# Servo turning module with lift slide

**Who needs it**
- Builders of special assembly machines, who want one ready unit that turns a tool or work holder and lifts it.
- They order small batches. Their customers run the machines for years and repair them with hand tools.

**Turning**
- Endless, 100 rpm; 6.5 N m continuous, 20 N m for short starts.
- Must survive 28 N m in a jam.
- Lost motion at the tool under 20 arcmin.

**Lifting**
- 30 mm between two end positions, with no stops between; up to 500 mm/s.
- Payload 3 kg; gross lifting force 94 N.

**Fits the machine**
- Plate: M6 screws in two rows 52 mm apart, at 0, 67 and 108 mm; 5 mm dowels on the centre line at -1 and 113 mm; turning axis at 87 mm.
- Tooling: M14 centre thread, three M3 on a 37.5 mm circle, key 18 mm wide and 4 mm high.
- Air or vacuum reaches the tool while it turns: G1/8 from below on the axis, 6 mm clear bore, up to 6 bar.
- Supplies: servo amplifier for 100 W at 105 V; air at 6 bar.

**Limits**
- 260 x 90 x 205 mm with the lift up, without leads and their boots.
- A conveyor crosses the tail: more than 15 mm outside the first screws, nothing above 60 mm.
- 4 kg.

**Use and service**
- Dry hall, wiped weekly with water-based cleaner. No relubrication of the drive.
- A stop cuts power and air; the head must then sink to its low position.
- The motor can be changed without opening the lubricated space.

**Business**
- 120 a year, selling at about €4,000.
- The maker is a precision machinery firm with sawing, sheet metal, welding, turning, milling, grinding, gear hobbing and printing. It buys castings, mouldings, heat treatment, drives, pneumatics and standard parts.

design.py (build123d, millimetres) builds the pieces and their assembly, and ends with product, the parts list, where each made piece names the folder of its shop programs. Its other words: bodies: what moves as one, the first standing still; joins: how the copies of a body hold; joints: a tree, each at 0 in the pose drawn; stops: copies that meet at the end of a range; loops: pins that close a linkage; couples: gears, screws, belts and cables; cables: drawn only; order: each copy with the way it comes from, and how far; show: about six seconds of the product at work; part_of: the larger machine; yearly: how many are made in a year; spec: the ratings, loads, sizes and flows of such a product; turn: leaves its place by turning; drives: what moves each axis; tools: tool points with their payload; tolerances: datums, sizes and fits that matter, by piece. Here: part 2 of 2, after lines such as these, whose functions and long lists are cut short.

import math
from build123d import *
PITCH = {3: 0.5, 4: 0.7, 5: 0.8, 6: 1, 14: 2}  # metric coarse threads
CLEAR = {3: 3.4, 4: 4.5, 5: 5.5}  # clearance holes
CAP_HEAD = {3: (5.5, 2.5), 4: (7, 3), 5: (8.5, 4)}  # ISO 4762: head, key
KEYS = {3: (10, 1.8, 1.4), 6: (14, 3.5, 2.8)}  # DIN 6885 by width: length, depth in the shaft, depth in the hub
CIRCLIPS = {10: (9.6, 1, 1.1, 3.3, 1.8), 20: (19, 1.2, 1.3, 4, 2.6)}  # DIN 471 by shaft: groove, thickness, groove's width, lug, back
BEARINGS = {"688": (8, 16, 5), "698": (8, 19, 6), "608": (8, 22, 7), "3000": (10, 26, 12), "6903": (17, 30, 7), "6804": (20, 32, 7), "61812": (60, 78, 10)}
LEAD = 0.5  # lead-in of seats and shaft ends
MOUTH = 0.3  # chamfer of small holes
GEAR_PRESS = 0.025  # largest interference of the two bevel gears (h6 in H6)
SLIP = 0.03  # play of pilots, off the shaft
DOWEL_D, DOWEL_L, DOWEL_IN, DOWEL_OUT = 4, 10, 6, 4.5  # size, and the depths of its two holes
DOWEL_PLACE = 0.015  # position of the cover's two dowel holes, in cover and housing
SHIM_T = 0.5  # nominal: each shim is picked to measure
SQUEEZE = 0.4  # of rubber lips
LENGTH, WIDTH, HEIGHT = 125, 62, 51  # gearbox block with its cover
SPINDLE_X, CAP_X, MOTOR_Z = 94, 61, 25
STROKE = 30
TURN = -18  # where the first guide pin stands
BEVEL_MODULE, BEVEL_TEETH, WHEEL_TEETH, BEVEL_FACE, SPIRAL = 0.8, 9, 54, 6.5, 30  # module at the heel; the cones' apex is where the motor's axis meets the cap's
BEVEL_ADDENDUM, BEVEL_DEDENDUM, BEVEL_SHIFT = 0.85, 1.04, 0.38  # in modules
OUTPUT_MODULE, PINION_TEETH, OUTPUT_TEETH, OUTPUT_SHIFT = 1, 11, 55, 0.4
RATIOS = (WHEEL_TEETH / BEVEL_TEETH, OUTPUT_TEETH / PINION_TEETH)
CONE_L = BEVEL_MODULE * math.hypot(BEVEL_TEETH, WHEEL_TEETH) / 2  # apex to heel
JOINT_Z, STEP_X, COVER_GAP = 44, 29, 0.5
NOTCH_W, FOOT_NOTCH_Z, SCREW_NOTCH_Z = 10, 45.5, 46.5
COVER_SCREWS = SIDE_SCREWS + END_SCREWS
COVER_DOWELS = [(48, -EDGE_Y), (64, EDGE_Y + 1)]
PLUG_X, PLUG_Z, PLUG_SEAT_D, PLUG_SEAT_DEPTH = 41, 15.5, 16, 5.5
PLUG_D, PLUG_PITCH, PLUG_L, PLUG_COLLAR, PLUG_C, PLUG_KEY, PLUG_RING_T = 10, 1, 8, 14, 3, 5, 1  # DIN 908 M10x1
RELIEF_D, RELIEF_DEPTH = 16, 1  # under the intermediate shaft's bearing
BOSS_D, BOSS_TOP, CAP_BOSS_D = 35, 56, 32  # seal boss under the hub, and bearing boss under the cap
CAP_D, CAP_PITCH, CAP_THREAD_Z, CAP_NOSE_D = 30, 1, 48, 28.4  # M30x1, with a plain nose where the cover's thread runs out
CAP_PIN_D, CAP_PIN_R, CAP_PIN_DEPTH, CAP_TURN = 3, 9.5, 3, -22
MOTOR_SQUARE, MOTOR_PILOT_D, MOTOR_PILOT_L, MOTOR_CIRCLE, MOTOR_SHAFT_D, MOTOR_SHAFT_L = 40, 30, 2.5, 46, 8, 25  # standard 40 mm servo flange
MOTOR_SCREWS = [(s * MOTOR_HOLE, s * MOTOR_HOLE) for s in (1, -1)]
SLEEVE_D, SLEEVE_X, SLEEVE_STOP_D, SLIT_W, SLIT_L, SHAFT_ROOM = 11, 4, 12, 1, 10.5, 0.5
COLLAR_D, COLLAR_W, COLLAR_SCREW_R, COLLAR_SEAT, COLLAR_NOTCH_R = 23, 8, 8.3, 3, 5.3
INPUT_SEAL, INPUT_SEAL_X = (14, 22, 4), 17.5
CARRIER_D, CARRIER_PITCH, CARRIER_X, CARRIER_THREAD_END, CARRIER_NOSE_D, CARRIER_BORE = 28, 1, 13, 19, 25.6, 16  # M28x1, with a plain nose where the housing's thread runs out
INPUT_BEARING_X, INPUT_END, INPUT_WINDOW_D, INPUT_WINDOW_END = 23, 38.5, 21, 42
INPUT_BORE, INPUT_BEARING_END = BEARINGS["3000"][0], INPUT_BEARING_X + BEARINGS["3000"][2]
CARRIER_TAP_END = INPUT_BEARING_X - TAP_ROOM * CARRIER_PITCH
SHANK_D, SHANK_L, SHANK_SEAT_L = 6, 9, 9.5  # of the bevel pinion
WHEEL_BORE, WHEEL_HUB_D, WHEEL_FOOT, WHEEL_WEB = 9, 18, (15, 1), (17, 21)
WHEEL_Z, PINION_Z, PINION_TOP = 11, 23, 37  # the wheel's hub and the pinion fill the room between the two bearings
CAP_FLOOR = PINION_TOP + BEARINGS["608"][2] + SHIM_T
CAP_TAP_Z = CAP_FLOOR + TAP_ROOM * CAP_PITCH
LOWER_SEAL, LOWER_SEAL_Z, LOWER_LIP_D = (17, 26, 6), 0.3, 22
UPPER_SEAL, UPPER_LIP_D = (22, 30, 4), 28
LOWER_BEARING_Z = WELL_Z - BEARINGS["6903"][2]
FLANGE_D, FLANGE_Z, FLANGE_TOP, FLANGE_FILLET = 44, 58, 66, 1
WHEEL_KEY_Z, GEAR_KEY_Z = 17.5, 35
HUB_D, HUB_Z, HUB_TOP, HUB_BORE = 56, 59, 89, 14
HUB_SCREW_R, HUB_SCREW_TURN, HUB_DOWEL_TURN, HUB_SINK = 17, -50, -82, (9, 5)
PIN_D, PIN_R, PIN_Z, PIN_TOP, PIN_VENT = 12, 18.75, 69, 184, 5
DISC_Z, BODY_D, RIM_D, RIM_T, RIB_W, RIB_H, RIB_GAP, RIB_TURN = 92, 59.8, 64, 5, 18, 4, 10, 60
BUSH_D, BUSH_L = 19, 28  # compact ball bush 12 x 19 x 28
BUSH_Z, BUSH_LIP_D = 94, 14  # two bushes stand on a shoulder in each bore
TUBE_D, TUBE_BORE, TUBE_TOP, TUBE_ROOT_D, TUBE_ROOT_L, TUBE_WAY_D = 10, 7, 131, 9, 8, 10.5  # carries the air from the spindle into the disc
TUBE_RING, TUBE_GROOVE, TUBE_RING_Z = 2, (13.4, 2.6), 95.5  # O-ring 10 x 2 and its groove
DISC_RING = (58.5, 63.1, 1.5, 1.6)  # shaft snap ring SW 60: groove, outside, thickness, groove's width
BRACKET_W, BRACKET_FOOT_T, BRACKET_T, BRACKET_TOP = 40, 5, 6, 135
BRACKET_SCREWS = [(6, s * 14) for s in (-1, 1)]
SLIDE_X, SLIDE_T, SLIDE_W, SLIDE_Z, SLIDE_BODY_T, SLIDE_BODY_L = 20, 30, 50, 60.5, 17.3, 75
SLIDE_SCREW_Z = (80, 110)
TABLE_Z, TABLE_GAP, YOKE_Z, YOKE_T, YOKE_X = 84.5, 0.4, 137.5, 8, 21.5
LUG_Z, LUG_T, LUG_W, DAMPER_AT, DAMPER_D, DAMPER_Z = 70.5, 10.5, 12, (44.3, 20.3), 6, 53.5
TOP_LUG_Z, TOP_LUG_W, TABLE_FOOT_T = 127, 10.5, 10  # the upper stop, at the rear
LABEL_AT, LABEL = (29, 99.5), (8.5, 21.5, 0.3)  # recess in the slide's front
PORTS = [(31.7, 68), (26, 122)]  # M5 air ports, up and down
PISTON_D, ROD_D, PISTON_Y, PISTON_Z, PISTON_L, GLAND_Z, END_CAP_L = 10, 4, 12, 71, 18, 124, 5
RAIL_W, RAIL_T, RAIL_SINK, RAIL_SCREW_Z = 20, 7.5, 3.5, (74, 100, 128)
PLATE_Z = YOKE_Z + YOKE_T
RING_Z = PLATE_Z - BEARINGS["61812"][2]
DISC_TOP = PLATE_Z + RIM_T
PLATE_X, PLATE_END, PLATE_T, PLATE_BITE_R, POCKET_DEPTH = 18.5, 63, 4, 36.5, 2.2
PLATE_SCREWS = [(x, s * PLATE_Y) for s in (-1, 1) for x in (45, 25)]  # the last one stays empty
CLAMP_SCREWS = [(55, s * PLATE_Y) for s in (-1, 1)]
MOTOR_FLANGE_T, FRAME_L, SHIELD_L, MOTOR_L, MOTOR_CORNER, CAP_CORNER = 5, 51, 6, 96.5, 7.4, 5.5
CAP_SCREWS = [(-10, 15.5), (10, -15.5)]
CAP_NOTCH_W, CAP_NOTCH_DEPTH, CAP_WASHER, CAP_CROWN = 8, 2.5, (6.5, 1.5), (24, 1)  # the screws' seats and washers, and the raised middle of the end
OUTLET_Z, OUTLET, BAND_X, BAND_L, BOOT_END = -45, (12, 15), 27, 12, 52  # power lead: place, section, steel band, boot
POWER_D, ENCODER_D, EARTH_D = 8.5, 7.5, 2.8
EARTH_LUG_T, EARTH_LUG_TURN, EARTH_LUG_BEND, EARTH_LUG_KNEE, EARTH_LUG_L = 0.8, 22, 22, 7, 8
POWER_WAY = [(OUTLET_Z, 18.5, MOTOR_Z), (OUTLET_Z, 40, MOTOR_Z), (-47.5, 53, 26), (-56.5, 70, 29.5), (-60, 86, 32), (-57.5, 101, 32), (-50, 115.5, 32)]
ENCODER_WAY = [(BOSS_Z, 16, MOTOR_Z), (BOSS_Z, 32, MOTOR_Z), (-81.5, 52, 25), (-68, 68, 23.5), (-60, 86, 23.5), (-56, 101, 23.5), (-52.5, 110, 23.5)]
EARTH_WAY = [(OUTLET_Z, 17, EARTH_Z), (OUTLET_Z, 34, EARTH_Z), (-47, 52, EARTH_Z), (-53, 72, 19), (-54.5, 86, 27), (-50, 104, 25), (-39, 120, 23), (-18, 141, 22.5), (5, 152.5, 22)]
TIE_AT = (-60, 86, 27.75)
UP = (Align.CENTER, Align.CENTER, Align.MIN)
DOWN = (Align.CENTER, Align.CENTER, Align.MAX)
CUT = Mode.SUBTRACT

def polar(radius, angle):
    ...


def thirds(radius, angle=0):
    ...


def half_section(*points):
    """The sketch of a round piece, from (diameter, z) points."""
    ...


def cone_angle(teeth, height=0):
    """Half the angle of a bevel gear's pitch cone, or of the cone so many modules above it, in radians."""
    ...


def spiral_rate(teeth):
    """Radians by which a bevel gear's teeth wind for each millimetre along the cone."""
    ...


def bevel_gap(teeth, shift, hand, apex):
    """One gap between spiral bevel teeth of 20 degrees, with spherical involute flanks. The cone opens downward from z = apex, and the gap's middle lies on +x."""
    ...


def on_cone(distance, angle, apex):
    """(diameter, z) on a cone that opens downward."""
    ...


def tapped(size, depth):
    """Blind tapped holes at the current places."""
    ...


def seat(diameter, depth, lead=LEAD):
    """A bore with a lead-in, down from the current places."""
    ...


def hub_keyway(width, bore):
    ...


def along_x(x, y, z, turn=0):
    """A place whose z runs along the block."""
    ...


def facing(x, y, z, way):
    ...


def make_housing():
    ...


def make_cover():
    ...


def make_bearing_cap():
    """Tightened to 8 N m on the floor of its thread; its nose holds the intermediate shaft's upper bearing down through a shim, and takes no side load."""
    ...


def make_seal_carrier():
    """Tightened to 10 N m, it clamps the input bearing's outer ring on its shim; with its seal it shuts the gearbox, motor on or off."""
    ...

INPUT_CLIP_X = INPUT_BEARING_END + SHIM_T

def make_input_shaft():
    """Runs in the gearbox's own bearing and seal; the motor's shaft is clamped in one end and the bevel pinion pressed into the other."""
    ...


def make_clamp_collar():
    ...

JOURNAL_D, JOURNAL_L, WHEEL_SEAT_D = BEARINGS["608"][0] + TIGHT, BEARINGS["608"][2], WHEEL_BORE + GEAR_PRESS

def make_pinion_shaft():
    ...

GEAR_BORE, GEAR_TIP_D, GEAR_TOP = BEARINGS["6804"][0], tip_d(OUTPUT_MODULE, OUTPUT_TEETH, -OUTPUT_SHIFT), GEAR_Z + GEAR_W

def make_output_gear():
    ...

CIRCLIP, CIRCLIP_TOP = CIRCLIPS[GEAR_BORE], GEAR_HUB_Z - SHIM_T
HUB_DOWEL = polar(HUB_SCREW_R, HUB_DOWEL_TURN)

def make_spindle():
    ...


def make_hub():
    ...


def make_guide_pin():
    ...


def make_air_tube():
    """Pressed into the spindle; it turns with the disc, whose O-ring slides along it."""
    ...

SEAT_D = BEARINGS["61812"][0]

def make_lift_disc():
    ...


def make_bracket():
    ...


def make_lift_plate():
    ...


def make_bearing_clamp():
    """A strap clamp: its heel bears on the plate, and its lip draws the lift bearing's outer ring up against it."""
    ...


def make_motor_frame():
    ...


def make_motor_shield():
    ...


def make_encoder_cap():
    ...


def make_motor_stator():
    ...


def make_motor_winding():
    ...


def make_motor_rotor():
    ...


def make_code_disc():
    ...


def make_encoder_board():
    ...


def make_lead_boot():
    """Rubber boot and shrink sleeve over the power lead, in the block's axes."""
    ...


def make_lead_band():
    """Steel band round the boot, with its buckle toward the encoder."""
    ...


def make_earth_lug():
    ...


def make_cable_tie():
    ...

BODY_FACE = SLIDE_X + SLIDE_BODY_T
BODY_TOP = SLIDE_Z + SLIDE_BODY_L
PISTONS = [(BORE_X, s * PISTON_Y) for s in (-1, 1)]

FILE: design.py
LOWER_DAMPER, UPPER_DAMPER = [(DAMPER_AT[0], s * DAMPER_AT[1]) for s in (-1, 1)]  # one in the body meets the table, one in the table meets the body
FROM_X = (Align.MIN, Align.CENTER, Align.MIN)


def make_slide_body():
    with BuildPart() as body:
        with Locations((SLIDE_X, 0, SLIDE_Z)):
            Box(SLIDE_BODY_T, SLIDE_W, SLIDE_BODY_L, align=FROM_X)
        with Locations((BODY_FACE, (LUG_W - SLIDE_W) / 2, LUG_Z)):
            Box(SLIDE_T - SLIDE_BODY_T, LUG_W, LUG_T, align=FROM_X)
        with Locations((BODY_FACE, (SLIDE_W - TOP_LUG_W) / 2, TOP_LUG_Z)):
            Box(SLIDE_T - SLIDE_BODY_T, TOP_LUG_W, BODY_TOP - TOP_LUG_Z, align=FROM_X)
        chamfer(body.edges().filter_by(Axis.Z).group_by(Axis.X)[-1], 0.8)
        with Locations(*PISTONS):
            Hole(PISTON_D / 2, BODY_TOP)
        with Locations(LOWER_DAMPER):
            Hole(DAMPER_D / 2, BODY_TOP)
        with Locations((LABEL_AT[0], -SLIDE_W / 2, LABEL_AT[1])):
            Box(LABEL[0], 2 * LABEL[2], LABEL[1], mode=CUT)
        with Locations(*[facing(x, -SLIDE_W / 2, z, (0, -1, 0)) for x, z in PORTS]):
            seat(5, 6, MOUTH)
            Cylinder(1.25, SLIDE_W / 2 + PISTON_Y, align=DOWN, mode=CUT)
        with Locations(*[facing(SLIDE_X, 0, z, (-1, 0, 0)) for z in SLIDE_SCREW_Z]):
            tapped(4, 8)
        with Locations(*[along_x(BODY_FACE, 0, z) for z in RAIL_SCREW_Z]):
            tapped(3, 5)
    return body.part


def make_slide_rail():
    with BuildPart() as rail:
        with Locations((BODY_FACE, 0, SLIDE_Z + 2)):
            Box(RAIL_T, RAIL_W, SLIDE_BODY_L - 2, align=FROM_X)
        with Locations(*[(BODY_FACE + RAIL_T / 2, s * RAIL_W / 2) for s in (-1, 1)]):
            Hole(1.55, BODY_TOP)
        with Locations(*[along_x(BODY_FACE + RAIL_T, 0, z) for z in RAIL_SCREW_Z]):
            CounterBoreHole(CLEAR[3] / 2, 3, RAIL_SINK)
    return rail.part


def make_slide_table():
    with BuildPart() as table:
        with Locations((BODY_FACE + TABLE_GAP, 0, TABLE_Z)):
            Box(SLIDE_T - SLIDE_BODY_T - TABLE_GAP, SLIDE_W, YOKE_Z - TABLE_Z, align=FROM_X)
        chamfer(table.edges().filter_by(Axis.Z).group_by(Axis.X)[-1], 0.8)
        with Locations((BODY_FACE, 0, TABLE_Z)):
            Box(RAIL_T + 0.3, RAIL_W + 0.6, YOKE_Z - TABLE_Z, align=FROM_X, mode=CUT)
        with Locations((BODY_FACE, SLIDE_W / 2, TABLE_Z + TABLE_FOOT_T)):  # passes the body's upper stop
            Box(SLIDE_T, 2 * (TOP_LUG_W + TABLE_GAP), YOKE_Z - TABLE_Z, align=FROM_X, mode=CUT)
        with Locations(UPPER_DAMPER):
            Hole(DAMPER_D / 2, BODY_TOP)
        with Locations(*[(BODY_FACE + RAIL_T / 2, s * RAIL_W / 2, TABLE_Z) for s in (-1, 1)]):  # the rows of balls
            Cylinder(1.5, YOKE_Z - TABLE_Z, align=UP)
    return table.part


def make_slide_yoke():
    with BuildPart() as yoke:
        with Locations((YOKE_X, 0, YOKE_Z)):
            Box(SLIDE_X + SLIDE_T - YOKE_X, SLIDE_W, YOKE_T, align=FROM_X)
        chamfer(yoke.edges().filter_by(Axis.Z).group_by(Axis.X)[-1], 0.8)
        chamfer(yoke.edges().group_by(Axis.Z)[0], MOUTH)
        with Locations(*[(x, y, PLATE_Z) for x, y in PLATE_SCREWS + PISTONS]):
            Hole(4 / 2)
    return yoke.part


def make_slide_piston():
    top, buffer = PISTON_Z + PISTON_L, GLAND_Z - STROKE - 2  # the shock absorber stops it 2 short of the gland
    with BuildPart() as piston:
        revolve(half_section((0, PISTON_Z), (PISTON_D - 0.1, PISTON_Z), (PISTON_D - 0.1, PISTON_Z + 3), (6, PISTON_Z + 3), (6, PISTON_Z + 7), (PISTON_D - 0.1, PISTON_Z + 7), (PISTON_D - 0.1, top - 6),
                             (7, top - 6), (7, top - 3), (PISTON_D - 0.1, top - 3), (PISTON_D - 0.1, top), (7, top), (7, buffer), (ROD_D, buffer), (ROD_D, PLATE_Z - 1), (0, PLATE_Z - 1)), Axis.Z)
    return piston.part


def make_slide_damper():
    with BuildPart() as damper:
        crests = [(DAMPER_D - 0.6 * (k % 2), DAMPER_Z + 0.5 + k / 2) for k in range(2 * round(LUG_Z - DAMPER_Z) - 1)]
        revolve(half_section((0, DAMPER_Z), (DAMPER_D - 1, DAMPER_Z), *crests, (DAMPER_D, TABLE_Z - 1.5), (DAMPER_D - 1.5, TABLE_Z - 1.5), (DAMPER_D - 1.5, TABLE_Z), (0, TABLE_Z)), Axis.Z)
    return damper.part


# ================================================================ bought: spiral bevel gear set, case-hardened and lapped as a pair
def make_bevel_pinion():
    face = cone_angle(BEVEL_TEETH, BEVEL_ADDENDUM + BEVEL_SHIFT)
    heel, toe = on_cone(CONE_L, face, CAP_X), on_cone(CONE_L - BEVEL_FACE, face, CAP_X)
    shank, end = SHANK_D + GEAR_PRESS, INPUT_END - SHANK_L
    gap = bevel_gap(BEVEL_TEETH, BEVEL_SHIFT, 1, CAP_X)
    with BuildPart() as pinion:
        revolve(half_section((0, end), (shank - 2 * MOUTH, end), (shank, end + LEAD), (shank, INPUT_END), (heel[0] - 1, INPUT_END), heel, toe, (0, toe[1])), Axis.Z)
        with PolarLocations(0, BEVEL_TEETH):
            add(gap, mode=CUT)
    return pinion.part


def make_bevel_wheel():
    face, back = cone_angle(WHEEL_TEETH, BEVEL_ADDENDUM - BEVEL_SHIFT), 2 / math.tan(cone_angle(WHEEL_TEETH))
    heel, toe = on_cone(CONE_L, face, MOTOR_Z), on_cone(CONE_L - BEVEL_FACE, face, MOTOR_Z)
    (under, over), (foot_d, foot_h) = WHEEL_WEB, WHEEL_FOOT
    gap = bevel_gap(WHEEL_TEETH, -BEVEL_SHIFT, -1, MOTOR_Z)
    with BuildPart() as wheel:
        revolve(half_section((0, WHEEL_Z), (foot_d, WHEEL_Z), (foot_d, WHEEL_Z + foot_h), (WHEEL_HUB_D, WHEEL_Z + foot_h), (WHEEL_HUB_D, under), (heel[0] - back * (heel[1] - under), under), heel,
                             toe, (toe[0] - back * (toe[1] - over), over), (WHEEL_HUB_D, over), (WHEEL_HUB_D, PINION_Z), (0, PINION_Z)), Axis.Z)
        with PolarLocations(0, WHEEL_TEETH):
            add(gap, mode=CUT)
        with Locations((0, 0, PINION_Z)):
            seat(WHEEL_BORE, PINION_Z - WHEEL_Z, MOUTH)
        extrude(hub_keyway(3, WHEEL_BORE), PINION_Z, mode=CUT)
    return wheel.part


# ================================================================ bought: standard parts
def make_ring(inside, outside, width, gap=0):
    """Shims, sealing rings, plugs and, with a gap, snap rings."""
    with BuildPart() as ring:
        with BuildSketch():
            Circle(outside / 2)
            if inside:
                Circle(inside / 2, mode=CUT)
            if gap:
                Rectangle(outside, gap, align=(Align.MIN, Align.CENTER), mode=CUT)
        extrude(amount=width)
    return ring.part


def ball_track(name, play):
    """The room that a bearing's balls sweep, in one row or two."""
    bore, outside, width = BEARINGS[name]
    rows = (0.28, 0.72) if name == "3000" else (0.5,)
    with BuildPart(mode=Mode.PRIVATE) as track:
        with Locations(*[(0, 0, k * width) for k in rows]):
            Torus((bore + outside) / 4, 0.14 * (outside - bore) + play)
    return track.part


def make_inner_ring(name):
    bore, outside, width = BEARINGS[name]
    with BuildPart() as ring:
        add(make_ring(bore, bore + 0.32 * (outside - bore), width))
        add(ball_track(name, 0.01), mode=CUT)
    return ring.part


def make_outer_ring(name):
    """With its balls and cage, as the room that they sweep."""
    bore, outside, width = BEARINGS[name]
    inside, lip = bore + 0.37 * (outside - bore), bore + 0.7 * (outside - bore)
    with BuildPart() as ring:
        revolve(half_section((inside, 0.3), (lip, 0.3), (lip, 0), (outside, 0), (outside, width), (lip, width), (lip, width - 0.3), (inside, width - 0.3)), Axis.Z)
        add(ball_track(name, 0))
    return ring.part


LIFT_BALL_D, LIFT_BALLS, LIFT_RING_T = 4.5, 28, 2.6
LIFT_PITCH_D = sum(BEARINGS["61812"][:2]) / 2


def make_lift_ring(inside):
    width = BEARINGS["61812"][2]
    with BuildPart() as ring:
        with BuildSketch(Plane.XZ) as section:
            with Locations((inside / 2, 0)):
                Rectangle(LIFT_RING_T, width, align=Align.MIN)
            chamfer(section.vertices(), MOUTH)
            with Locations((LIFT_PITCH_D / 2, width / 2)):
                Circle(LIFT_BALL_D * 0.52, mode=CUT)
        revolve(axis=Axis.Z)
    return ring.part


def make_lift_balls():
    with BuildPart() as balls:
        with Locations((0, 0, BEARINGS["61812"][2] / 2)):
            Cylinder(LIFT_PITCH_D / 2 + 0.8, 1)
            Cylinder(LIFT_PITCH_D / 2 - 0.8, 1, mode=CUT)
            with PolarLocations(LIFT_PITCH_D / 2, LIFT_BALLS):
                Sphere(LIFT_BALL_D / 2)
    return balls.part


def make_ball_bush():
    """Compact linear ball bush with a wiper at each end."""
    with BuildPart() as bush:
        revolve(half_section((PIN_D + SLIP, 0.6), (PIN_D + 2, 0.6), (PIN_D + 3, 0), (BUSH_D - 1, 0), (BUSH_D, 0.5), (BUSH_D, BUSH_L - 0.5), (BUSH_D - 1, BUSH_L), (PIN_D + 3, BUSH_L),
                             (PIN_D + 2, BUSH_L - 0.6), (PIN_D + SLIP, BUSH_L - 0.6)), Axis.Z)
    return bush.part


def make_shaft_seal(shaft, outside, width):
    """DIN 3760 A: the air side lies on z = 0."""
    room = outside - shaft
    shape = [(0.93, 0), (1, 0.1), (1, 0.9), (0.93, 1), (0.74, 1), (0.72, 0.28), (0.38, 0.28), (0.34, 0.45), (0.46, 0.6), (0.46, 0.9), (0.26, 0.95), (0, 0.72), (0.2, 0.28), (0.22, 0)]
    with BuildPart() as seal:
        revolve(half_section(*[(shaft + a * room, b * width) for a, b in shape]), Axis.Z)
    return seal.part


def make_o_ring(bore, cord):
    with BuildPart() as ring:
        Torus((bore + cord) / 2, cord / 2)
    return ring.part


def make_circlip(shaft):
    floor, thickness, _, lug, back = CIRCLIPS[shaft]
    inner = floor / 2
    with BuildPart() as ring:
        with BuildSketch():
            with Locations((0, 0.2 * back)):
                Circle(inner + 0.8 * back)
            Rectangle(2.9 * lug, inner + lug, align=(Align.CENTER, Align.MAX))
            Circle(inner + lug, mode=Mode.INTERSECT)
            Circle(inner, mode=CUT)
            Rectangle(0.9 * lug, 2 * inner, align=(Align.CENTER, Align.MAX), mode=CUT)
            with Locations(*[polar(inner + lug / 2, s * math.degrees(math.asin(0.95 * lug / (inner + lug / 2))) - 90) for s in (-1, 1)]):
                Circle(lug / 4, mode=CUT)
        extrude(amount=thickness)
    return ring.part


def make_key(width):
    with BuildPart() as key:
        with BuildSketch():
            SlotOverall(KEYS[width][0], width)
        extrude(amount=width)
        chamfer(key.edges().group_by(Axis.Z)[0] + key.edges().group_by(Axis.Z)[-1], 0.2 if width < 6 else 0.3)
    return key.part


def make_dowel():
    with BuildPart() as pin:
        Cylinder(DOWEL_D / 2, DOWEL_L, align=UP)
        chamfer(pin.edges().filter_by(GeomType.CIRCLE), MOUTH)
    return pin.part


def socket(key, top):
    with BuildSketch(Plane.XY.offset(top), mode=Mode.PRIVATE) as hexagon:
        RegularPolygon(key / 2, 6, major_radius=False)
    return hexagon.sketch


def shank(size, length):
    return [(0, -length), (size - 1.2 * PITCH[size], -length), (size, 0.6 * PITCH[size] - length)]


def make_cap_screw(size, length):
    head, key = CAP_HEAD[size]
    with BuildPart() as screw:
        revolve(half_section(*shank(size, length), (size, 0), (head, 0), (head, 0.9 * size), (head - 0.2 * size, size), (0, size)), Axis.Z)
        extrude(socket(key, size), -0.55 * size, mode=CUT)
    return screw.part


def make_domed_screw(size, length, head, height, key):
    """Button and pan heads."""
    with BuildPart() as screw:
        with BuildSketch(Plane.XZ):
            with BuildLine():
                Polyline((0.27 * head, height), (0, height), *[(d / 2, z) for d, z in shank(size, length)], (size / 2, 0), (head / 2, 0), (head / 2, 0.2 * height))
                RadiusArc((head / 2, 0.2 * height), (0.27 * head, height), -head / 2)
            make_face()
        revolve(axis=Axis.Z)
        extrude(socket(key, height), -0.6 * height, mode=CUT)
    return screw.part


def make_sunk_screw(size, length):
    head = 2.24 * size
    with BuildPart() as screw:
        revolve(half_section(*shank(size, length), (size, (size - head) / 2), (head, 0), (0, 0)), Axis.Z)
        extrude(socket(2.5, 0), -1.8, mode=CUT)
    return screw.part


def make_plug():
    with BuildPart() as plug:
        revolve(half_section((0, -PLUG_L), (PLUG_D - 1.4, -PLUG_L), (PLUG_D, 0.7 - PLUG_L), (PLUG_D, -1.5), (PLUG_D - 1.6, -1.5), (PLUG_D - 1.6, 0), (PLUG_COLLAR, 0),
                             (PLUG_COLLAR, PLUG_C - LEAD), (PLUG_COLLAR - 2 * LEAD, PLUG_C), (0, PLUG_C)), Axis.Z)
        extrude(socket(PLUG_KEY, PLUG_C), -PLUG_KEY, mode=CUT)
    return plug.part


# ================================================================ assembly
def meshing(angle, teeth, mate_teeth, toward):
    """How the mate stands, which lies in the direction toward."""
    return toward + 180 + 180 / mate_teeth - (angle - toward) * teeth / mate_teeth


PINION_TURN = meshing(TURN, OUTPUT_TEETH, PINION_TEETH, 180) % (360 / PINION_TEETH)
BEVEL_TURN = (-90 - 180 / BEVEL_TEETH - RATIOS[0] * (PINION_TURN - 180)) % (360 / BEVEL_TEETH)

spindle_at = Pos(SPINDLE_X, 0) * Rot(0, 0, TURN)
pinion_at = Pos(CAP_X, 0) * Rot(0, 0, PINION_TURN)
motor_at = along_x(0, 0, MOTOR_Z)
lug_at = motor_at * Pos(*MOTOR_SCREWS[0], -MOTOR_FLANGE_T) * Rot(0, 0, EARTH_LUG_TURN)
plug_at = facing(PLUG_X, PLUG_SEAT_DEPTH - WIDTH / 2, PLUG_Z, (0, -1, 0))
FLIP = Rot(180, 0, 0)


def key_at(width, diameter, z):
    return Pos(diameter / 2 - KEYS[width][1], 0, z) * Rot(0, 90, 0)


def up(height):
    return Pos(0, 0, height)


if __name__ == "__main__":
    inner, outer = ({name: make(name) for name in BEARINGS} for make in (make_inner_ring, make_outer_ring))
    dowel, pin, bush, piston, damper = make_dowel(), make_guide_pin(), make_ball_bush(), make_slide_piston(), make_slide_damper()
    cover_screw, motor_screw, bracket_screw, hub_screw = make_cap_screw(4, 10), make_cap_screw(4, 12), make_cap_screw(5, 12), make_cap_screw(5, 25)
    sunk_screw, plate_screw, cap_screw = make_sunk_screw(4, 12), make_domed_screw(4, 8, 7.6, 2.2, 2.5), make_domed_screw(3, 44, 5.6, 2.4, 2)
    small_screw = make_cap_screw(3, 8)
    gland, end_cap = make_ring(ROD_D + 0.05, PISTON_D, BODY_TOP - GLAND_Z), make_ring(0, PISTON_D, END_CAP_L)
    magnet, piston_seal = make_ring(6, PISTON_D - 0.5, 4), make_ring(7, PISTON_D + SQUEEZE, 3)
    lift_seal = make_ring(SEAT_D + 2 * LIFT_RING_T - 2 * SQUEEZE, BEARINGS["61812"][1] - 2 * LIFT_RING_T, 1)
    pinion_shim, cap_washer = make_ring(RELIEF_D, BEARINGS["608"][1], SHIM_T), make_ring(3.2, *CAP_WASHER)
    uprights = [pinion_at * up(WHEEL_Z - JOURNAL_L), pinion_at * up(PINION_TOP)]
    assembly = Compound(children=[
        Location() * make_housing(),  # Housing-1
        Location() * make_cover(),  # Cover-1
        Pos(CAP_X, 0) * Rot(0, 0, CAP_TURN) * make_bearing_cap(),  # Bearing cap-1
        *[Pos(x, y, SCREW_NOTCH_Z) * cover_screw for x, y in COVER_SCREWS],  # Cover screw
        *[Pos(x, y, JOINT_Z - DOWEL_IN) * dowel for x, y in COVER_DOWELS],  # Dowel
        plug_at * make_ring(PLUG_D + 0.2, PLUG_COLLAR - 0.5, PLUG_RING_T),  # Sealing ring-1
        plug_at * up(PLUG_RING_T) * make_plug(),  # Grease plug-1

        motor_at * make_motor_frame(),  # Motor frame-1
        motor_at * make_motor_shield(),  # Motor end shield-1
        motor_at * make_motor_stator(),  # Motor stator-1
        motor_at * make_motor_winding(),  # Motor winding-1
        motor_at * make_motor_rotor(),  # Motor rotor-1
        motor_at * up(-8) * make_ring(MOTOR_SHAFT_D + 0.04, *BEARINGS["698"][1:]),  # Motor front bearing-1
        motor_at * up(-FRAME_L - BEARINGS["688"][2]) * make_ring(MOTOR_SHAFT_D + 0.04, *BEARINGS["688"][1:]),  # Motor rear bearing-1
        motor_at * make_code_disc(),  # Encoder disc-1
        motor_at * make_encoder_board(),  # Encoder board-1
        motor_at * make_encoder_cap(),  # Encoder cap-1
        *[motor_at * Pos(x, y, CAP_NOTCH_DEPTH - MOTOR_L) * FLIP * cap_washer for x, y in CAP_SCREWS],  # Encoder cap washer
        *[motor_at * Pos(x, y, CAP_NOTCH_DEPTH - CAP_WASHER[1] - MOTOR_L) * FLIP * cap_screw for x, y in CAP_SCREWS],  # Encoder cap screw
        Location() * make_lead_boot(),  # Lead boot-1
        Plane((OUTLET_Z, BAND_X, MOTOR_Z), x_dir=(1, 0, 0), z_dir=(0, 1, 0)).location * make_lead_band(),  # Lead band-1
        Pos(TIE_AT) * make_cable_tie(),  # Cable tie-1
        lug_at * make_earth_lug(),  # Earth lug-1
        *[motor_at * Pos(x, y, -MOTOR_FLANGE_T - t) * FLIP * motor_screw for (x, y), t in zip(MOTOR_SCREWS, (EARTH_LUG_T, 0))],  # Motor screw

        motor_at * make_input_shaft(),  # Input shaft-1
        motor_at * Rot(0, 0, BEVEL_TURN) * make_bevel_pinion(),  # Bevel pinion-1
        motor_at * up(INPUT_BEARING_X) * inner["3000"],  # Input bearing inner-1
        motor_at * up(INPUT_BEARING_X) * outer["3000"],  # Input bearing outer-1
        motor_at * up(INPUT_BEARING_END) * make_ring(INPUT_BORE, 16, SHIM_T),  # Circlip shim-1
        motor_at * up(INPUT_CLIP_X) * make_circlip(INPUT_BORE),  # Input circlip-1
        motor_at * up(INPUT_BEARING_END) * make_ring(19, BEARINGS["3000"][1], SHIM_T),  # Input shim-1
        motor_at * make_seal_carrier(),  # Seal carrier-1
        motor_at * up(INPUT_SEAL_X) * make_shaft_seal(*INPUT_SEAL),  # Input seal-1
        motor_at * up(SLEEVE_X) * make_clamp_collar(),  # Clamp collar-1
        motor_at * facing(COLLAR_SCREW_R, COLLAR_SEAT, SLEEVE_X + COLLAR_W / 2, (0, 1, 0)) * small_screw,  # Collar screw-1

        pinion_at * make_pinion_shaft(),  # Pinion shaft-1
        pinion_at * make_bevel_wheel(),  # Bevel wheel-1
        pinion_at * key_at(3, WHEEL_BORE, WHEEL_KEY_Z) * make_key(3),  # Wheel key-1
        *[at * inner["608"] for at in uprights],  # Pinion bearing inner
        *[at * outer["608"] for at in uprights],  # Pinion bearing outer
        *[at * up(h) * pinion_shim for at, h in zip(uprights, (-SHIM_T, JOURNAL_L))],  # Pinion shim

        spindle_at * make_spindle(),  # Spindle-1
        spindle_at * make_output_gear(),  # Output gear-1
        spindle_at * key_at(6, GEAR_BORE, GEAR_KEY_Z) * make_key(6),  # Output key-1
        spindle_at * up(CIRCLIP_TOP) * make_ring(GEAR_BORE, 28, SHIM_T),  # Gear shim-1
        spindle_at * up(CIRCLIP_TOP - CIRCLIP[1]) * make_circlip(GEAR_BORE),  # Gear circlip-1
        spindle_at * up(LOWER_BEARING_Z - SHIM_T) * make_ring(LOWER_LIP_D, BEARINGS["6903"][1], SHIM_T),  # Bearing shim-1
        spindle_at * up(LOWER_BEARING_Z) * inner["6903"],  # Lower spindle bearing inner-1
        spindle_at * up(LOWER_BEARING_Z) * outer["6903"],  # Lower spindle bearing outer-1
        spindle_at * up(JOINT_Z) * inner["6804"],  # Upper spindle bearing inner-1
        spindle_at * up(JOINT_Z) * outer["6804"],  # Upper spindle bearing outer-1
        spindle_at * up(LOWER_SEAL_Z) * make_shaft_seal(*LOWER_SEAL),  # Lower seal-1
        spindle_at * up(BOSS_TOP) * FLIP * make_shaft_seal(*UPPER_SEAL),  # Upper seal-1

        spindle_at * Pos(*HUB_DOWEL, FLANGE_TOP - DOWEL_IN) * dowel,  # Dowel
        spindle_at * make_air_tube(),  # Air tube-1
        spindle_at * make_hub(),  # Hub-1
        *[spindle_at * Pos(x, y, HUB_TOP - HUB_SINK[1]) * hub_screw for x, y in thirds(HUB_SCREW_R, HUB_SCREW_TURN)],  # Hub screw
        *[spindle_at * Pos(x, y, PIN_Z) * pin for x, y in thirds(PIN_R)],  # Guide pin
        spindle_at * make_lift_disc(),  # Lift disc-1
        *[spindle_at * Pos(x, y, h) * bush for h in (BUSH_Z, BUSH_Z + BUSH_L) for x, y in thirds(PIN_R)],  # Ball bush
        spindle_at * up(TUBE_RING_Z) * make_o_ring(TUBE_D, TUBE_RING),  # Tube seal-1
        spindle_at * up(RING_Z - DISC_RING[2]) * make_ring(*DISC_RING[:3], 4),  # Disc snap ring-1
        spindle_at * up(RING_Z) * make_lift_ring(SEAT_D),  # Lift bearing inner-1
        spindle_at * up(RING_Z) * make_lift_ring(BEARINGS["61812"][1] - 2 * LIFT_RING_T),  # Lift bearing outer-1
        spindle_at * up(RING_Z) * make_lift_balls(),  # Lift bearing balls-1
        *[spindle_at * up(h) * lift_seal for h in (RING_Z + 0.4, PLATE_Z - 1.4)],  # Lift bearing seal

        Location() * make_bracket(),  # Bracket-1
        *[Pos(x, y, HEIGHT + BRACKET_FOOT_T) * bracket_screw for x, y in BRACKET_SCREWS],  # Bracket screw
        *[facing(SLIDE_X - BRACKET_T, 0, h, (-1, 0, 0)) * sunk_screw for h in SLIDE_SCREW_Z],  # Slide screw
        Location() * make_slide_body(),  # Slide body-1
        Location() * make_slide_rail(),  # Slide rail-1
        *[along_x(BODY_FACE + RAIL_T - RAIL_SINK, 0, h) * small_screw for h in RAIL_SCREW_Z],  # Slide rail screw
        Location() * make_slide_table(),  # Slide table-1
        Location() * make_slide_yoke(),  # Slide yoke-1
        *[Pos(x, y) * piston for x, y in PISTONS],  # Slide piston
        *[Pos(x, y, PISTON_Z + 3) * magnet for x, y in PISTONS],  # Slide magnet
        *[Pos(x, y, PISTON_Z + PISTON_L - 6) * piston_seal for x, y in PISTONS],  # Slide piston seal
        *[Pos(x, y, GLAND_Z) * gland for x, y in PISTONS],  # Slide gland
        *[Pos(x, y, SLIDE_Z + 0.5) * end_cap for x, y in PISTONS],  # Slide end cap
        Pos(*LOWER_DAMPER) * damper,  # Slide damper-1
        Pos(*UPPER_DAMPER, TOP_LUG_Z - STROKE - TABLE_Z) * damper,  # Slide damper-2
        Location() * make_lift_plate(),  # Lift plate-1
        *[Pos(x, y, PLATE_Z + PLATE_T - POCKET_DEPTH) * plate_screw for x, y in PLATE_SCREWS[:3]],  # Plate screw
        Location() * make_bearing_clamp(),  # Bearing clamp-1
        *[Pos(x, y, PLATE_Z + PLATE_T) * sunk_screw for x, y in CLAMP_SCREWS],  # Clamp screw
    ])


# ================================================================ product
def copies(*names, count=1):
    return [f"{name}-{k + 1}" for name in names for k in range(count)]


def made(folder, material, finish, *threads):
    return {"folder": folder, "material": material, "finish": finish, **({"threads": list(threads)} if threads else {})}


def bought(name, material, finish, grams, *threads, **more):
    return {"bought": name, "material": material, "finish": finish, "grams": grams, **({"threads": list(threads)} if threads else {}), **more}


def thread(size, start, end, pitch=None, male=False):
    return {"male": male, "d": size, "pitch": pitch or PITCH[size], "from": list(start), "to": list(end)}

def lead(diameter, points, first):
    """A cable through points, smooth, that sets off in the direction first."""
    ways = [Vector(first)] + [Vector(b) - Vector(a) for a, b in zip(points, points[2:])] + [Vector(points[-1]) - Vector(points[-2])]
    return {"d": diameter, "finish": "black rubber", "through": [["frame", list(p), list(w.normalized())] for p, w in zip(points, ways)]}


def put(what, way=None, travel=60, **more):
    return {"put": [what] if isinstance(what, str) else what, **({"from": way, "travel": travel} if way else {}), **more}


ALUMINIUM, GEAR_STEEL = "aluminium 6061-T6", "case-hardening steel 16MnCr5"
MOTOR = "AC servo motor 40 mm, 100 W, 105 V, 0.9 A, 3000 rpm, with 17-bit absolute encoder"
SLIDE = "pneumatic mini slide, twin 10 mm pistons, 30 mm stroke, 94 N at 6 bar, with shock absorbers"
BEVEL_SET = f"spiral bevel gear set 6:1, module 0.8, 9 and 54 teeth, case-hardened and lapped as a pair, shank ground {SHANK_D + GEAR_PRESS:g} h6, bore ground {WHEEL_BORE} H6"
INPUT_BEARING = "double-row angular contact ball bearing 3000, 10 x 26 x 12, 25 degrees, 5.7 kN"
LIFT_BEARING = "thin section bearing 60 x 78 x 10, radial, sealed, stainless, at least 7 kN"
ABOVE, BELOW, LEFT, RIGHT, FRONT = [0, 0, 1], [0, 0, -1], [-1, 0, 0], [1, 0, 0], [0, -1, 0]
MOTOR_TORQUE, MOTOR_PEAK, MOTOR_RPM, RATIO = 0.32, 0.95, 3000, round(math.prod(RATIOS))
DRAG, EFFICIENCY = 0.05, 0.92  # N m that seals and oil take at the motor, and what the two meshes and the bearings leave

motor_case = copies("Motor frame", "Motor end shield", "Motor stator", "Motor winding", "Motor front bearing", "Motor rear bearing", "Encoder board", "Encoder cap", "Lead boot", "Lead band") + copies("Encoder cap screw", "Encoder cap washer", count=2)
motor_rotor = copies("Motor rotor", "Encoder disc")
slide_case = copies("Slide body", "Slide rail", "Slide damper") + copies("Slide rail screw", count=3) + copies("Slide gland", "Slide end cap", count=2)
slide_table = copies("Slide table", "Slide yoke") + ["Slide damper-2"] + copies("Slide piston", "Slide magnet", "Slide piston seal", count=2)
lift_outer = copies("Lift bearing outer", "Lift bearing balls") + copies("Lift bearing seal", count=2)
rings = lambda name, k=1: [f"{name} bearing inner-{k}", f"{name} bearing outer-{k}"]

product = {
    "name": "Servo rotary module with lift slide",
    "yearly": 120,
    "part_of": "special assembly machine",
    "pieces": {
        "Housing": made("housing", ALUMINIUM, "aluminium", thread(CARRIER_D, (CARRIER_X, 0, MOTOR_Z), (CARRIER_TAP_END, 0, MOTOR_Z), CARRIER_PITCH)),
        "Cover": made("cover", ALUMINIUM, "aluminium", thread(CAP_D, (CAP_X, 0, CAP_TAP_Z), (CAP_X, 0, HEIGHT), CAP_PITCH)),
        "Bearing cap": made("bearing_cap", "stainless steel 303", "stainless steel", thread(CAP_D, (0, 0, CAP_THREAD_Z - MOUTH), (0, 0, HEIGHT), CAP_PITCH, True)),
        "Seal carrier": made("seal_carrier", "stainless steel 303", "stainless steel", thread(CARRIER_D, (0, 0, CARRIER_X), (0, 0, CARRIER_THREAD_END + MOUTH), CARRIER_PITCH, True)),
        "Input shaft": made("input_shaft", "alloy steel 42CrMo4", "ground steel"),
        "Clamp collar": made("clamp_collar", "steel C45", "blackened steel"),
        "Pinion shaft": made("pinion_shaft", GEAR_STEEL, "ground steel"),
        "Output gear": made("output_gear", GEAR_STEEL, "ground steel"),
        "Spindle": made("spindle", "alloy steel 42CrMo4", "ground steel"),
        "Air tube": made("air_tube", "stainless steel 304", "stainless steel"),
        "Hub": made("hub", "stainless steel 303", "stainless steel"),
        "Guide pin": made("guide_pin", "hardened shaft steel, hard-chromed", "ground steel"),
        "Lift disc": made("lift_disc", ALUMINIUM, "aluminium"),
        "Bracket": made("bracket", ALUMINIUM, "aluminium"),
        "Lift plate": made("lift_plate", ALUMINIUM, "aluminium"),
        "Bearing clamp": made("bearing_clamp", ALUMINIUM, "aluminium"),

        "Motor frame": bought(MOTOR, "aluminium", "black paint", 125),
        "Motor end shield": bought(MOTOR, "aluminium", "black paint", 30, *[thread(3, (x, y, -FRAME_L), (x, y, -FRAME_L - SHIELD_L)) for x, y in CAP_SCREWS]),
        "Motor stator": bought(MOTOR, "electrical steel", "steel", 145),
        "Motor winding": bought(MOTOR, "copper", "copper", 125),
        "Motor rotor": bought(MOTOR, "steel and magnets", "ground steel", 95),
        "Motor front bearing": bought(MOTOR, "bearing steel", "ground steel", 8),
        "Motor rear bearing": bought(MOTOR, "bearing steel", "ground steel", 4),
        "Encoder disc": bought(MOTOR, "glass", "clear", 2),
        "Encoder board": bought(MOTOR, "FR4", "green plastic", 10),
        "Encoder cap": bought(MOTOR, "PBT-GF30", "black plastic", 30),
        "Encoder cap screw": bought(MOTOR, "steel", "blackened steel", 3, thread(3, (0, 0, -35), (0, 0, -44), male=True)),
        "Encoder cap washer": bought(MOTOR, "steel", "zinc steel", 0.3),
        "Lead boot": bought(MOTOR, "rubber", "black rubber", 5),
        "Lead band": bought(MOTOR, "stainless steel", "stainless steel", 5),
        "Earth lug": bought("bare ring terminal 1.5 mm2, M4", "copper, tinned", "tin", 0.7),
        "Cable tie": bought("cable tie 2.5 x 100, nylon, 80 N", "pa66", "black plastic", 0.3, flexible=True),

        "Slide body": bought(SLIDE, "aluminium", "anodised aluminium", 128, *[thread(4, (SLIDE_X, 0, h), (SLIDE_X + 8, 0, h)) for h in SLIDE_SCREW_Z],
                             *[thread(5, (x, -SLIDE_W / 2, h), (x, 6 - SLIDE_W / 2, h)) for x, h in PORTS],
                             *[thread(3, (BODY_FACE, 0, h), (BODY_FACE - 5, 0, h)) for h in RAIL_SCREW_Z],
                             thread(DAMPER_D, (*LOWER_DAMPER, LUG_Z), (*LOWER_DAMPER, LUG_Z + LUG_T), 1)),
        "Slide rail screw": bought(SLIDE, "steel", "blackened steel", 0.9, thread(3, (0, 0, 0), (0, 0, -8), male=True)),
        "Slide rail": bought(SLIDE, "hardened steel", "ground steel", 45),
        "Slide table": bought(SLIDE, "aluminium", "anodised aluminium", 55, thread(DAMPER_D, (*UPPER_DAMPER, TABLE_Z), (*UPPER_DAMPER, TABLE_Z + TABLE_FOOT_T), 1)),
        "Slide yoke": bought(SLIDE, "aluminium", "anodised aluminium", 26, *[thread(4, (x, y, PLATE_Z), (x, y, YOKE_Z)) for x, y in PLATE_SCREWS + PISTONS]),
        "Slide piston": bought(SLIDE, "stainless steel", "stainless steel", 8, thread(ROD_D, (0, 0, YOKE_Z), (0, 0, PLATE_Z - 1), male=True)),
        "Slide magnet": bought(SLIDE, "neodymium", "nickel", 1),
        "Slide piston seal": bought(SLIDE, "rubber NBR", "black rubber", 0.2),
        "Slide gland": bought(SLIDE, "aluminium", "aluminium", 2),
        "Slide end cap": bought(SLIDE, "aluminium", "aluminium", 1),
        "Slide damper": bought(SLIDE, "steel", "zinc steel", 5.5, thread(DAMPER_D, (0, 0, LUG_Z), (0, 0, TABLE_Z - 1.5), 1, True)),

        # The two upper bearings stand above the oil, and are sealed and greased for life; the others are open
        **{f"{place} bearing {ring}": {"bought": f"BEARING {size}"} for ring in ("inner", "outer")
           for place, size in (("Pinion", 608), ("Lower spindle", 6903), ("Upper spindle", 6804))},
        "Input bearing inner": bought(INPUT_BEARING, "bearing steel", "ground steel", 6),
        "Input bearing outer": bought(INPUT_BEARING, "bearing steel", "ground steel", 17),
        # The matched set comes from a bevel gear maker, as the shop has no bevel generator
        "Bevel pinion": bought(BEVEL_SET, GEAR_STEEL, "ground steel", 4),
        "Bevel wheel": bought(BEVEL_SET, GEAR_STEEL, "ground steel", 57),
        "Lift bearing outer": bought(LIFT_BEARING, "stainless bearing steel", "stainless steel", 47),
        "Lift bearing inner": bought(LIFT_BEARING, "stainless bearing steel", "stainless steel", 40),
        "Lift bearing balls": bought(LIFT_BEARING, "stainless steel balls in a cage", "stainless steel", 12),
        "Lift bearing seal": bought(LIFT_BEARING, "rubber NBR", "black rubber", 2),
        "Ball bush": bought("compact linear ball bush 12 x 19 x 28, sealed, 620 N", "steel and polyamide", "black plastic", 19),
        "Input seal": bought("rotary shaft seal 14 x 22 x 4, type A, nbr", "rubber", "black rubber", 2),
        "Lower seal": bought("rotary shaft seal 17 x 26 x 6, type A, nbr", "rubber", "black rubber", 4),
        "Upper seal": bought("rotary shaft seal 22 x 30 x 4, type A, nbr", "rubber", "black rubber", 3),
        "Tube seal": {"bought": "ORING 10x2"},
        "Input circlip": bought("shaft circlip DIN 471 10 x 1, groove 9.6 x 1.1", "spring steel", "blackened steel", 0.35),
        "Disc snap ring": bought("shaft snap ring SW 60 x 1.5, groove 58.5 x 1.6, stainless", "stainless spring steel", "stainless steel", 5),
        "Gear circlip": bought("shaft circlip DIN 471 20 x 1.2, groove 19 x 1.3", "spring steel", "blackened steel", 1.3),
        "Input shim": bought("shim ring 19 x 26 x 0.5, steel, DIN 988", "steel", "bright steel", 1),
        "Circlip shim": bought("shim ring 10 x 16 x 0.5, steel, DIN 988", "steel", "bright steel", 0.5),
        "Pinion shim": bought("shim ring 16 x 22 x 0.5, steel, DIN 988", "steel", "bright steel", 0.7),
        "Gear shim": bought("shim ring 20 x 28 x 0.5, steel, DIN 988", "steel", "bright steel", 1.2),
        "Bearing shim": bought("shim ring 22 x 30 x 0.5, steel, DIN 988", "steel", "bright steel", 1.3),
        **{f"{place} key": bought(f"parallel key DIN6885 A {b} x {b} x {KEYS[b][0]}, steel C45", "steel C45", "bright steel", grams) for place, b, grams in (("Wheel", 3, 0.66), ("Output", 6, 3.6))},
        "Dowel": bought("hardened dowel pin 4 m6 x 10, steel, ISO 8734", "hardened steel, 60 HRC", "ground steel", 1),
        "Grease plug": bought("screw plug DIN908 M10x1, stainless steel, hexagon socket 5", "stainless steel A4", "stainless steel", 7.3, thread(PLUG_D, (0, 0, -1.5), (0, 0, -PLUG_L), PLUG_PITCH, True)),
        "Sealing ring": bought("flat sealing ring DIN 7603 10 x 13.5 x 1, copper, for M10", "copper", "copper", 0.5),
        "Cover screw": {"bought": "ISO4762 M4x10", "finish": "stainless steel"},
        "Motor screw": {"bought": "ISO4762 M4x12", "finish": "zinc steel"},
        "Bracket screw": {"bought": "ISO4762 M5x12", "finish": "stainless steel"},
        "Hub screw": {"bought": "ISO4762 M5x25", "finish": "stainless steel"},
        "Collar screw": {"bought": "ISO4762 M3x8", "finish": "blackened steel"},
        "Slide screw": {"bought": "ISO10642 M4x12", "finish": "zinc steel"},
        "Clamp screw": {"bought": "ISO10642 M4x12", "finish": "zinc steel"},
        "Plate screw": {"bought": "ISO7380 M4x8", "finish": "stainless steel"},
    },
    # The balls and cage of each bearing go with its outer ring
    "bodies": {
        "frame": ["Housing-1"],
        "rotor": motor_rotor + copies("Input shaft", "Bevel pinion", "Input bearing inner", "Circlip shim", "Input circlip", "Clamp collar", "Collar screw"),
        "intermediate": copies("Pinion shaft", "Bevel wheel", "Wheel key") + copies("Pinion bearing inner", count=2),
        "spindle": copies("Spindle", "Output gear", "Output key", "Gear shim", "Gear circlip", "Lower spindle bearing inner", "Upper spindle bearing inner", "Air tube", "Hub") + ["Dowel-3"]
        + copies("Hub screw", "Guide pin", count=3),
        "carriage": slide_table + lift_outer + copies("Lift plate", "Bearing clamp") + copies("Plate screw", count=3) + copies("Clamp screw", count=2),
        "disc": copies("Lift disc", "Lift bearing inner", "Disc snap ring", "Tube seal") + copies("Ball bush", count=6),
    },
    # Bought dowels and seals are drawn at their nominal size; their own oversize makes the press fit
    "joins": [[a, b, "press"] for a, b in (
        *[(dowel_, "Housing-1") for dowel_ in copies("Dowel", count=2)], ("Dowel-3", "Spindle-1"),
        ("Input seal-1", "Seal carrier-1"), ("Lower seal-1", "Housing-1"), ("Upper seal-1", "Cover-1"),
        ("Bevel pinion-1", "Input shaft-1"), ("Input bearing inner-1", "Input shaft-1"), ("Air tube-1", "Spindle-1"),
        *[(ring, "Pinion shaft-1") for ring in copies("Pinion bearing inner", count=2)], ("Bevel wheel-1", "Pinion shaft-1"),
        ("Output gear-1", "Spindle-1"), ("Lower spindle bearing inner-1", "Spindle-1"), ("Upper spindle bearing inner-1", "Spindle-1"), ("Lift bearing inner-1", "Lift disc-1"),
        *[(part, "Slide body-1") for part in copies("Slide gland", "Slide end cap", count=2)], *[(seal, "Lift bearing outer-1") for seal in copies("Lift bearing seal", count=2)],
        *[(p, "Hub-1") for p in copies("Guide pin", count=3)], *[(b, "Lift disc-1") for b in copies("Ball bush", count=6)])] + [
        ["Bearing cap-1", "Cover-1", "glue"], ["Seal carrier-1", "Housing-1", "glue"],  # low-strength thread sealant; a pin spanner undoes them
        ["Clamp collar-1", "Input shaft-1", "clamp"], ["Input shaft-1", "Motor rotor-1", "clamp"],
        ["Input circlip-1", "Input shaft-1", "snap"], ["Gear circlip-1", "Spindle-1", "snap"], ["Disc snap ring-1", "Lift disc-1", "snap"]],
    "joints": [
        {"name": "turn", "type": "hinge", "on": "frame", "moves": "spindle", "at": [SPINDLE_X, 0, JOINT_Z], "axis": ABOVE},
        {"name": "lift", "type": "slide", "on": "frame", "moves": "carriage", "at": [BODY_FACE + RAIL_T / 2, 0, TABLE_Z], "axis": ABOVE, "range": [0, STROKE]},
        {"name": "disc on pins", "type": "slide", "on": "spindle", "moves": "disc", "at": [SPINDLE_X, 0, RING_Z], "axis": ABOVE, "range": [0, STROKE]},
        {"name": "intermediate shaft", "type": "hinge", "on": "frame", "moves": "intermediate", "at": [CAP_X, 0, MOTOR_Z], "axis": ABOVE},
        {"name": "motor shaft", "type": "hinge", "on": "frame", "moves": "rotor", "at": [INPUT_BEARING_X, 0, MOTOR_Z], "axis": RIGHT},
    ],
    "loops": [{"between": ["carriage", "disc"], "at": [SPINDLE_X, 0, (RING_Z + PLATE_Z) / 2], "axis": ABOVE}],
    "stops": [{"joint": "lift", "at": 0, "between": ["Slide table-1", "Slide damper-1"]}, {"joint": "lift", "at": STROKE, "between": ["Slide damper-2", "Slide body-1"]}],
    "couples": [
        {"follows": "intermediate shaft", "drive": "turn", "ratio": -RATIOS[1], "between": ["Pinion shaft-1", "Output gear-1"]},
        {"follows": "motor shaft", "drive": "intermediate shaft", "ratio": -RATIOS[0], "between": ["Bevel pinion-1", "Bevel wheel-1"]},
    ],
    "drives": [
        {"joint": "turn", "by": ["Motor stator-1", "Motor rotor-1"], "rated": round((MOTOR_TORQUE - DRAG) * RATIO * EFFICIENCY, 1), "peak": round((MOTOR_PEAK - DRAG) * RATIO * EFFICIENCY, 1),
         "speed": 6 * MOTOR_RPM / RATIO, "brake": False},
        {"joint": "lift", "by": ["Slide body-1", "Slide piston-1"], "rated": 79, "peak": 94, "speed": 500},  # at 6 bar, 79 N down and 94 N up
    ],
    "tools": [{"on": "Lift disc-1", "at": [SPINDLE_X, 0, DISC_TOP + RIB_H], "payload_kg": 3}],
    # Supply, all from the host machine's cabinet, whose stop button drops the amplifier's contactor and vents the air:
    # - 3 x 105 V, 0.9 A (2.8 A peak) and earth, from the servo amplifier to the winding: power lead, 4 x 0.75 mm2
    # - 5 V, 0.2 A, the 3.6 V battery and two data pairs, between the amplifier and the encoder board: encoder lead
    # - earth, from the machine's earth bar to the motor's frame: 1.5 mm2; the flange screws bond the block, and the empty lug takes the machine's own bond
    # - air at 6 bar, from a 5/2 valve with exhaust throttles to the slide's two M5 ports
    # - air or vacuum for the tooling, from a rotary fitting in the spindle's G1/8 port, through the air tube to the disc's M14
    # The cabinet's breaker and the amplifier's overload trip protect the motor. The three leads end bare, for the machine's terminals.
    "cables": [
        lead(POWER_D, POWER_WAY, (0, 1, 0)),
        lead(ENCODER_D, ENCODER_WAY, (0, 1, 0)),
        lead(EARTH_D, EARTH_WAY, (0, 1, 0)),
    ],
    "order": [
        put("Housing-1"),
        put(copies("Dowel", count=2), ABOVE),
        put(["Bearing shim-1", "Pinion shim-1"], ABOVE),  # the one takes up the spindle's end play, the other sets the bevel wheel's height
        # Both upright shafts are built on the cover, where the spur teeth mesh in sight. Each bearing is pressed by its inner ring,
        # with the shaft's far end on the anvil: the intermediate shaft is backed through the open hole of the cap.
        {"group": "cover", "steps": [
            put("Cover-1"), put("Upper seal-1", ABOVE),
            {"group": "spindle", "steps": [put("Spindle-1"), put(["Dowel-3", "Air tube-1"], ABOVE)]},  # from here on a hollow anvil backs the flange
            put("@spindle", ABOVE, 80), put(rings("Upper spindle"), BELOW),
            {"group": "intermediate", "steps": [put("Pinion shaft-1"), put(rings("Pinion", 2), ABOVE)]},
            put("@intermediate", BELOW),
            put("Output key-1", list(spindle_at.x_axis.direction), 30), put("Output gear-1", BELOW), put("Gear shim-1", BELOW), put("Gear circlip-1", BELOW),
            put("Wheel key-1", list(pinion_at.x_axis.direction), 8), put("Bevel wheel-1", BELOW), put(rings("Pinion"), BELOW), put(rings("Lower spindle"), BELOW)]},
        put("@cover", ABOVE, 80),  # the two lower outer rings slide into their seats; on liquid flange sealant, which is not drawn
        put(copies("Cover screw", count=6), ABOVE),
        put("Pinion shim-2", ABOVE),  # picked to leave the intermediate shaft no end play
        put("Bearing cap-1", path=[[0, 0, HEIGHT - CAP_FLOOR + 0.25], [-15, 0, 0], [0, 0, 40]]),  # slid in under the spindle's flange
        put("Input shim-1", LEFT),  # sets the bevel pinion's distance from the apex
        {"group": "input", "steps": [
            put("Input shaft-1"), put(rings("Input"), RIGHT),
            put("Circlip shim-1", RIGHT),  # picked to leave the inner ring no end play
            put("Input circlip-1", RIGHT), put("Bevel pinion-1", RIGHT)]},
        put("@input", LEFT, lead=-2 * math.pi * math.cos(cone_angle(BEVEL_TEETH)) / spiral_rate(BEVEL_TEETH), at=[0, 0, MOTOR_Z]),
        {"group": "carrier", "steps": [put("Seal carrier-1"), put("Input seal-1", RIGHT)]},
        put("@carrier", LEFT),
        put("Lower seal-1", BELOW),
        put("Sealing ring-1", FRONT),
        put("Grease plug-1", FRONT),  # the shut box lies on its rear side and takes 25 cm3 of VG 80 synthetic gear oil for life; upright, that covers both meshes to z = 31; not drawn
        {"group": "collar", "steps": [put("Clamp collar-1"), put("Collar screw-1", ABOVE, 30)]},
        put("@collar", LEFT),
        put(motor_case + motor_rotor, LEFT),
        put("Earth lug-1", [0, 1, 0], 30),
        *[put(screw, path=[[-15, 0, 0], [0, y, z]]) for screw, (y, z) in zip(copies("Motor screw", count=2), MOTOR_SCREWS)],
        put("Cable tie-1", in_place="tied"),  # the collar's screw, with thread-locker, is now tightened to 2 N m through the hole in the housing's top
        {"group": "hub", "steps": [put("Hub-1"), put(copies("Guide pin", count=3), ABOVE)]},
        put("@hub", ABOVE, 80),
        put(copies("Hub screw", count=3), ABOVE, 130),  # with thread-locker
        {"group": "slide", "steps": [put(slide_case + slide_table), put("Bracket-1", LEFT), put(copies("Slide screw", count=2), LEFT)]},
        put("@slide", ABOVE, 140),
        put(copies("Bracket screw", count=2), ABOVE, 110),
        {"group": "disc", "steps": [
            put("Lift disc-1"), put("Tube seal-1", BELOW), put(copies("Ball bush", count=6)[:3], ABOVE, 70), put(copies("Ball bush", count=6)[3:], ABOVE),
            put(["Lift bearing inner-1"] + lift_outer, BELOW), put("Disc snap ring-1", BELOW),
            put("Bearing clamp-1", LEFT), put("Lift plate-1", ABOVE), put(copies("Clamp screw", count=2), ABOVE)]},
        put("@disc", ABOVE, 100),
        put(copies("Plate screw", count=3), ABOVE),
    ],
    "tolerances": {
        "Guide pin": {"features": [{"at": [PIN_D / 2, 0, (PIN_TOP - PIN_Z) / 2], "size": "h6"}]},  # as the shafting is ground
        "Hub": {"features": [{"at": [x, y, (PIN_Z + HUB_TOP) / 2], "size": "H6"} for x, y in thirds(PIN_R)]},
        **{piece: {"features": [{"at": [x, y, z], "position": DOWEL_PLACE} for x, y in COVER_DOWELS]}
           for piece, z in (("Housing", JOINT_Z - DOWEL_IN / 2), ("Cover", JOINT_Z + DOWEL_OUT / 2))},
    },
    "show": [
        {"move": {"turn": 120}, "seconds": 1},
        {"move": {"lift": STROKE}, "seconds": 0.8},
        {"move": {"turn": 360}, "seconds": 1.6},
        {"move": {"lift": 0}, "seconds": 0.8},
        {"move": {"turn": 0, "lift": STROKE}, "seconds": 1.6},
        {"move": {"lift": 0}, "seconds": 0.6},
    ],
    "spec": {
        "grams": 3400,
        "volts": 105, "watts": 100,
        "flows": [{"of": "air", "bar": 6, "in": [SPINDLE_X, 0, 2], "out": [SPINDLE_X, 0, DISC_TOP + RIB_H - 2], "bore": 6}],
        "loads": [{"joint": "turn", "newton_metres": 28}, {"joint": "lift", "newtons": 94}],
    },
}
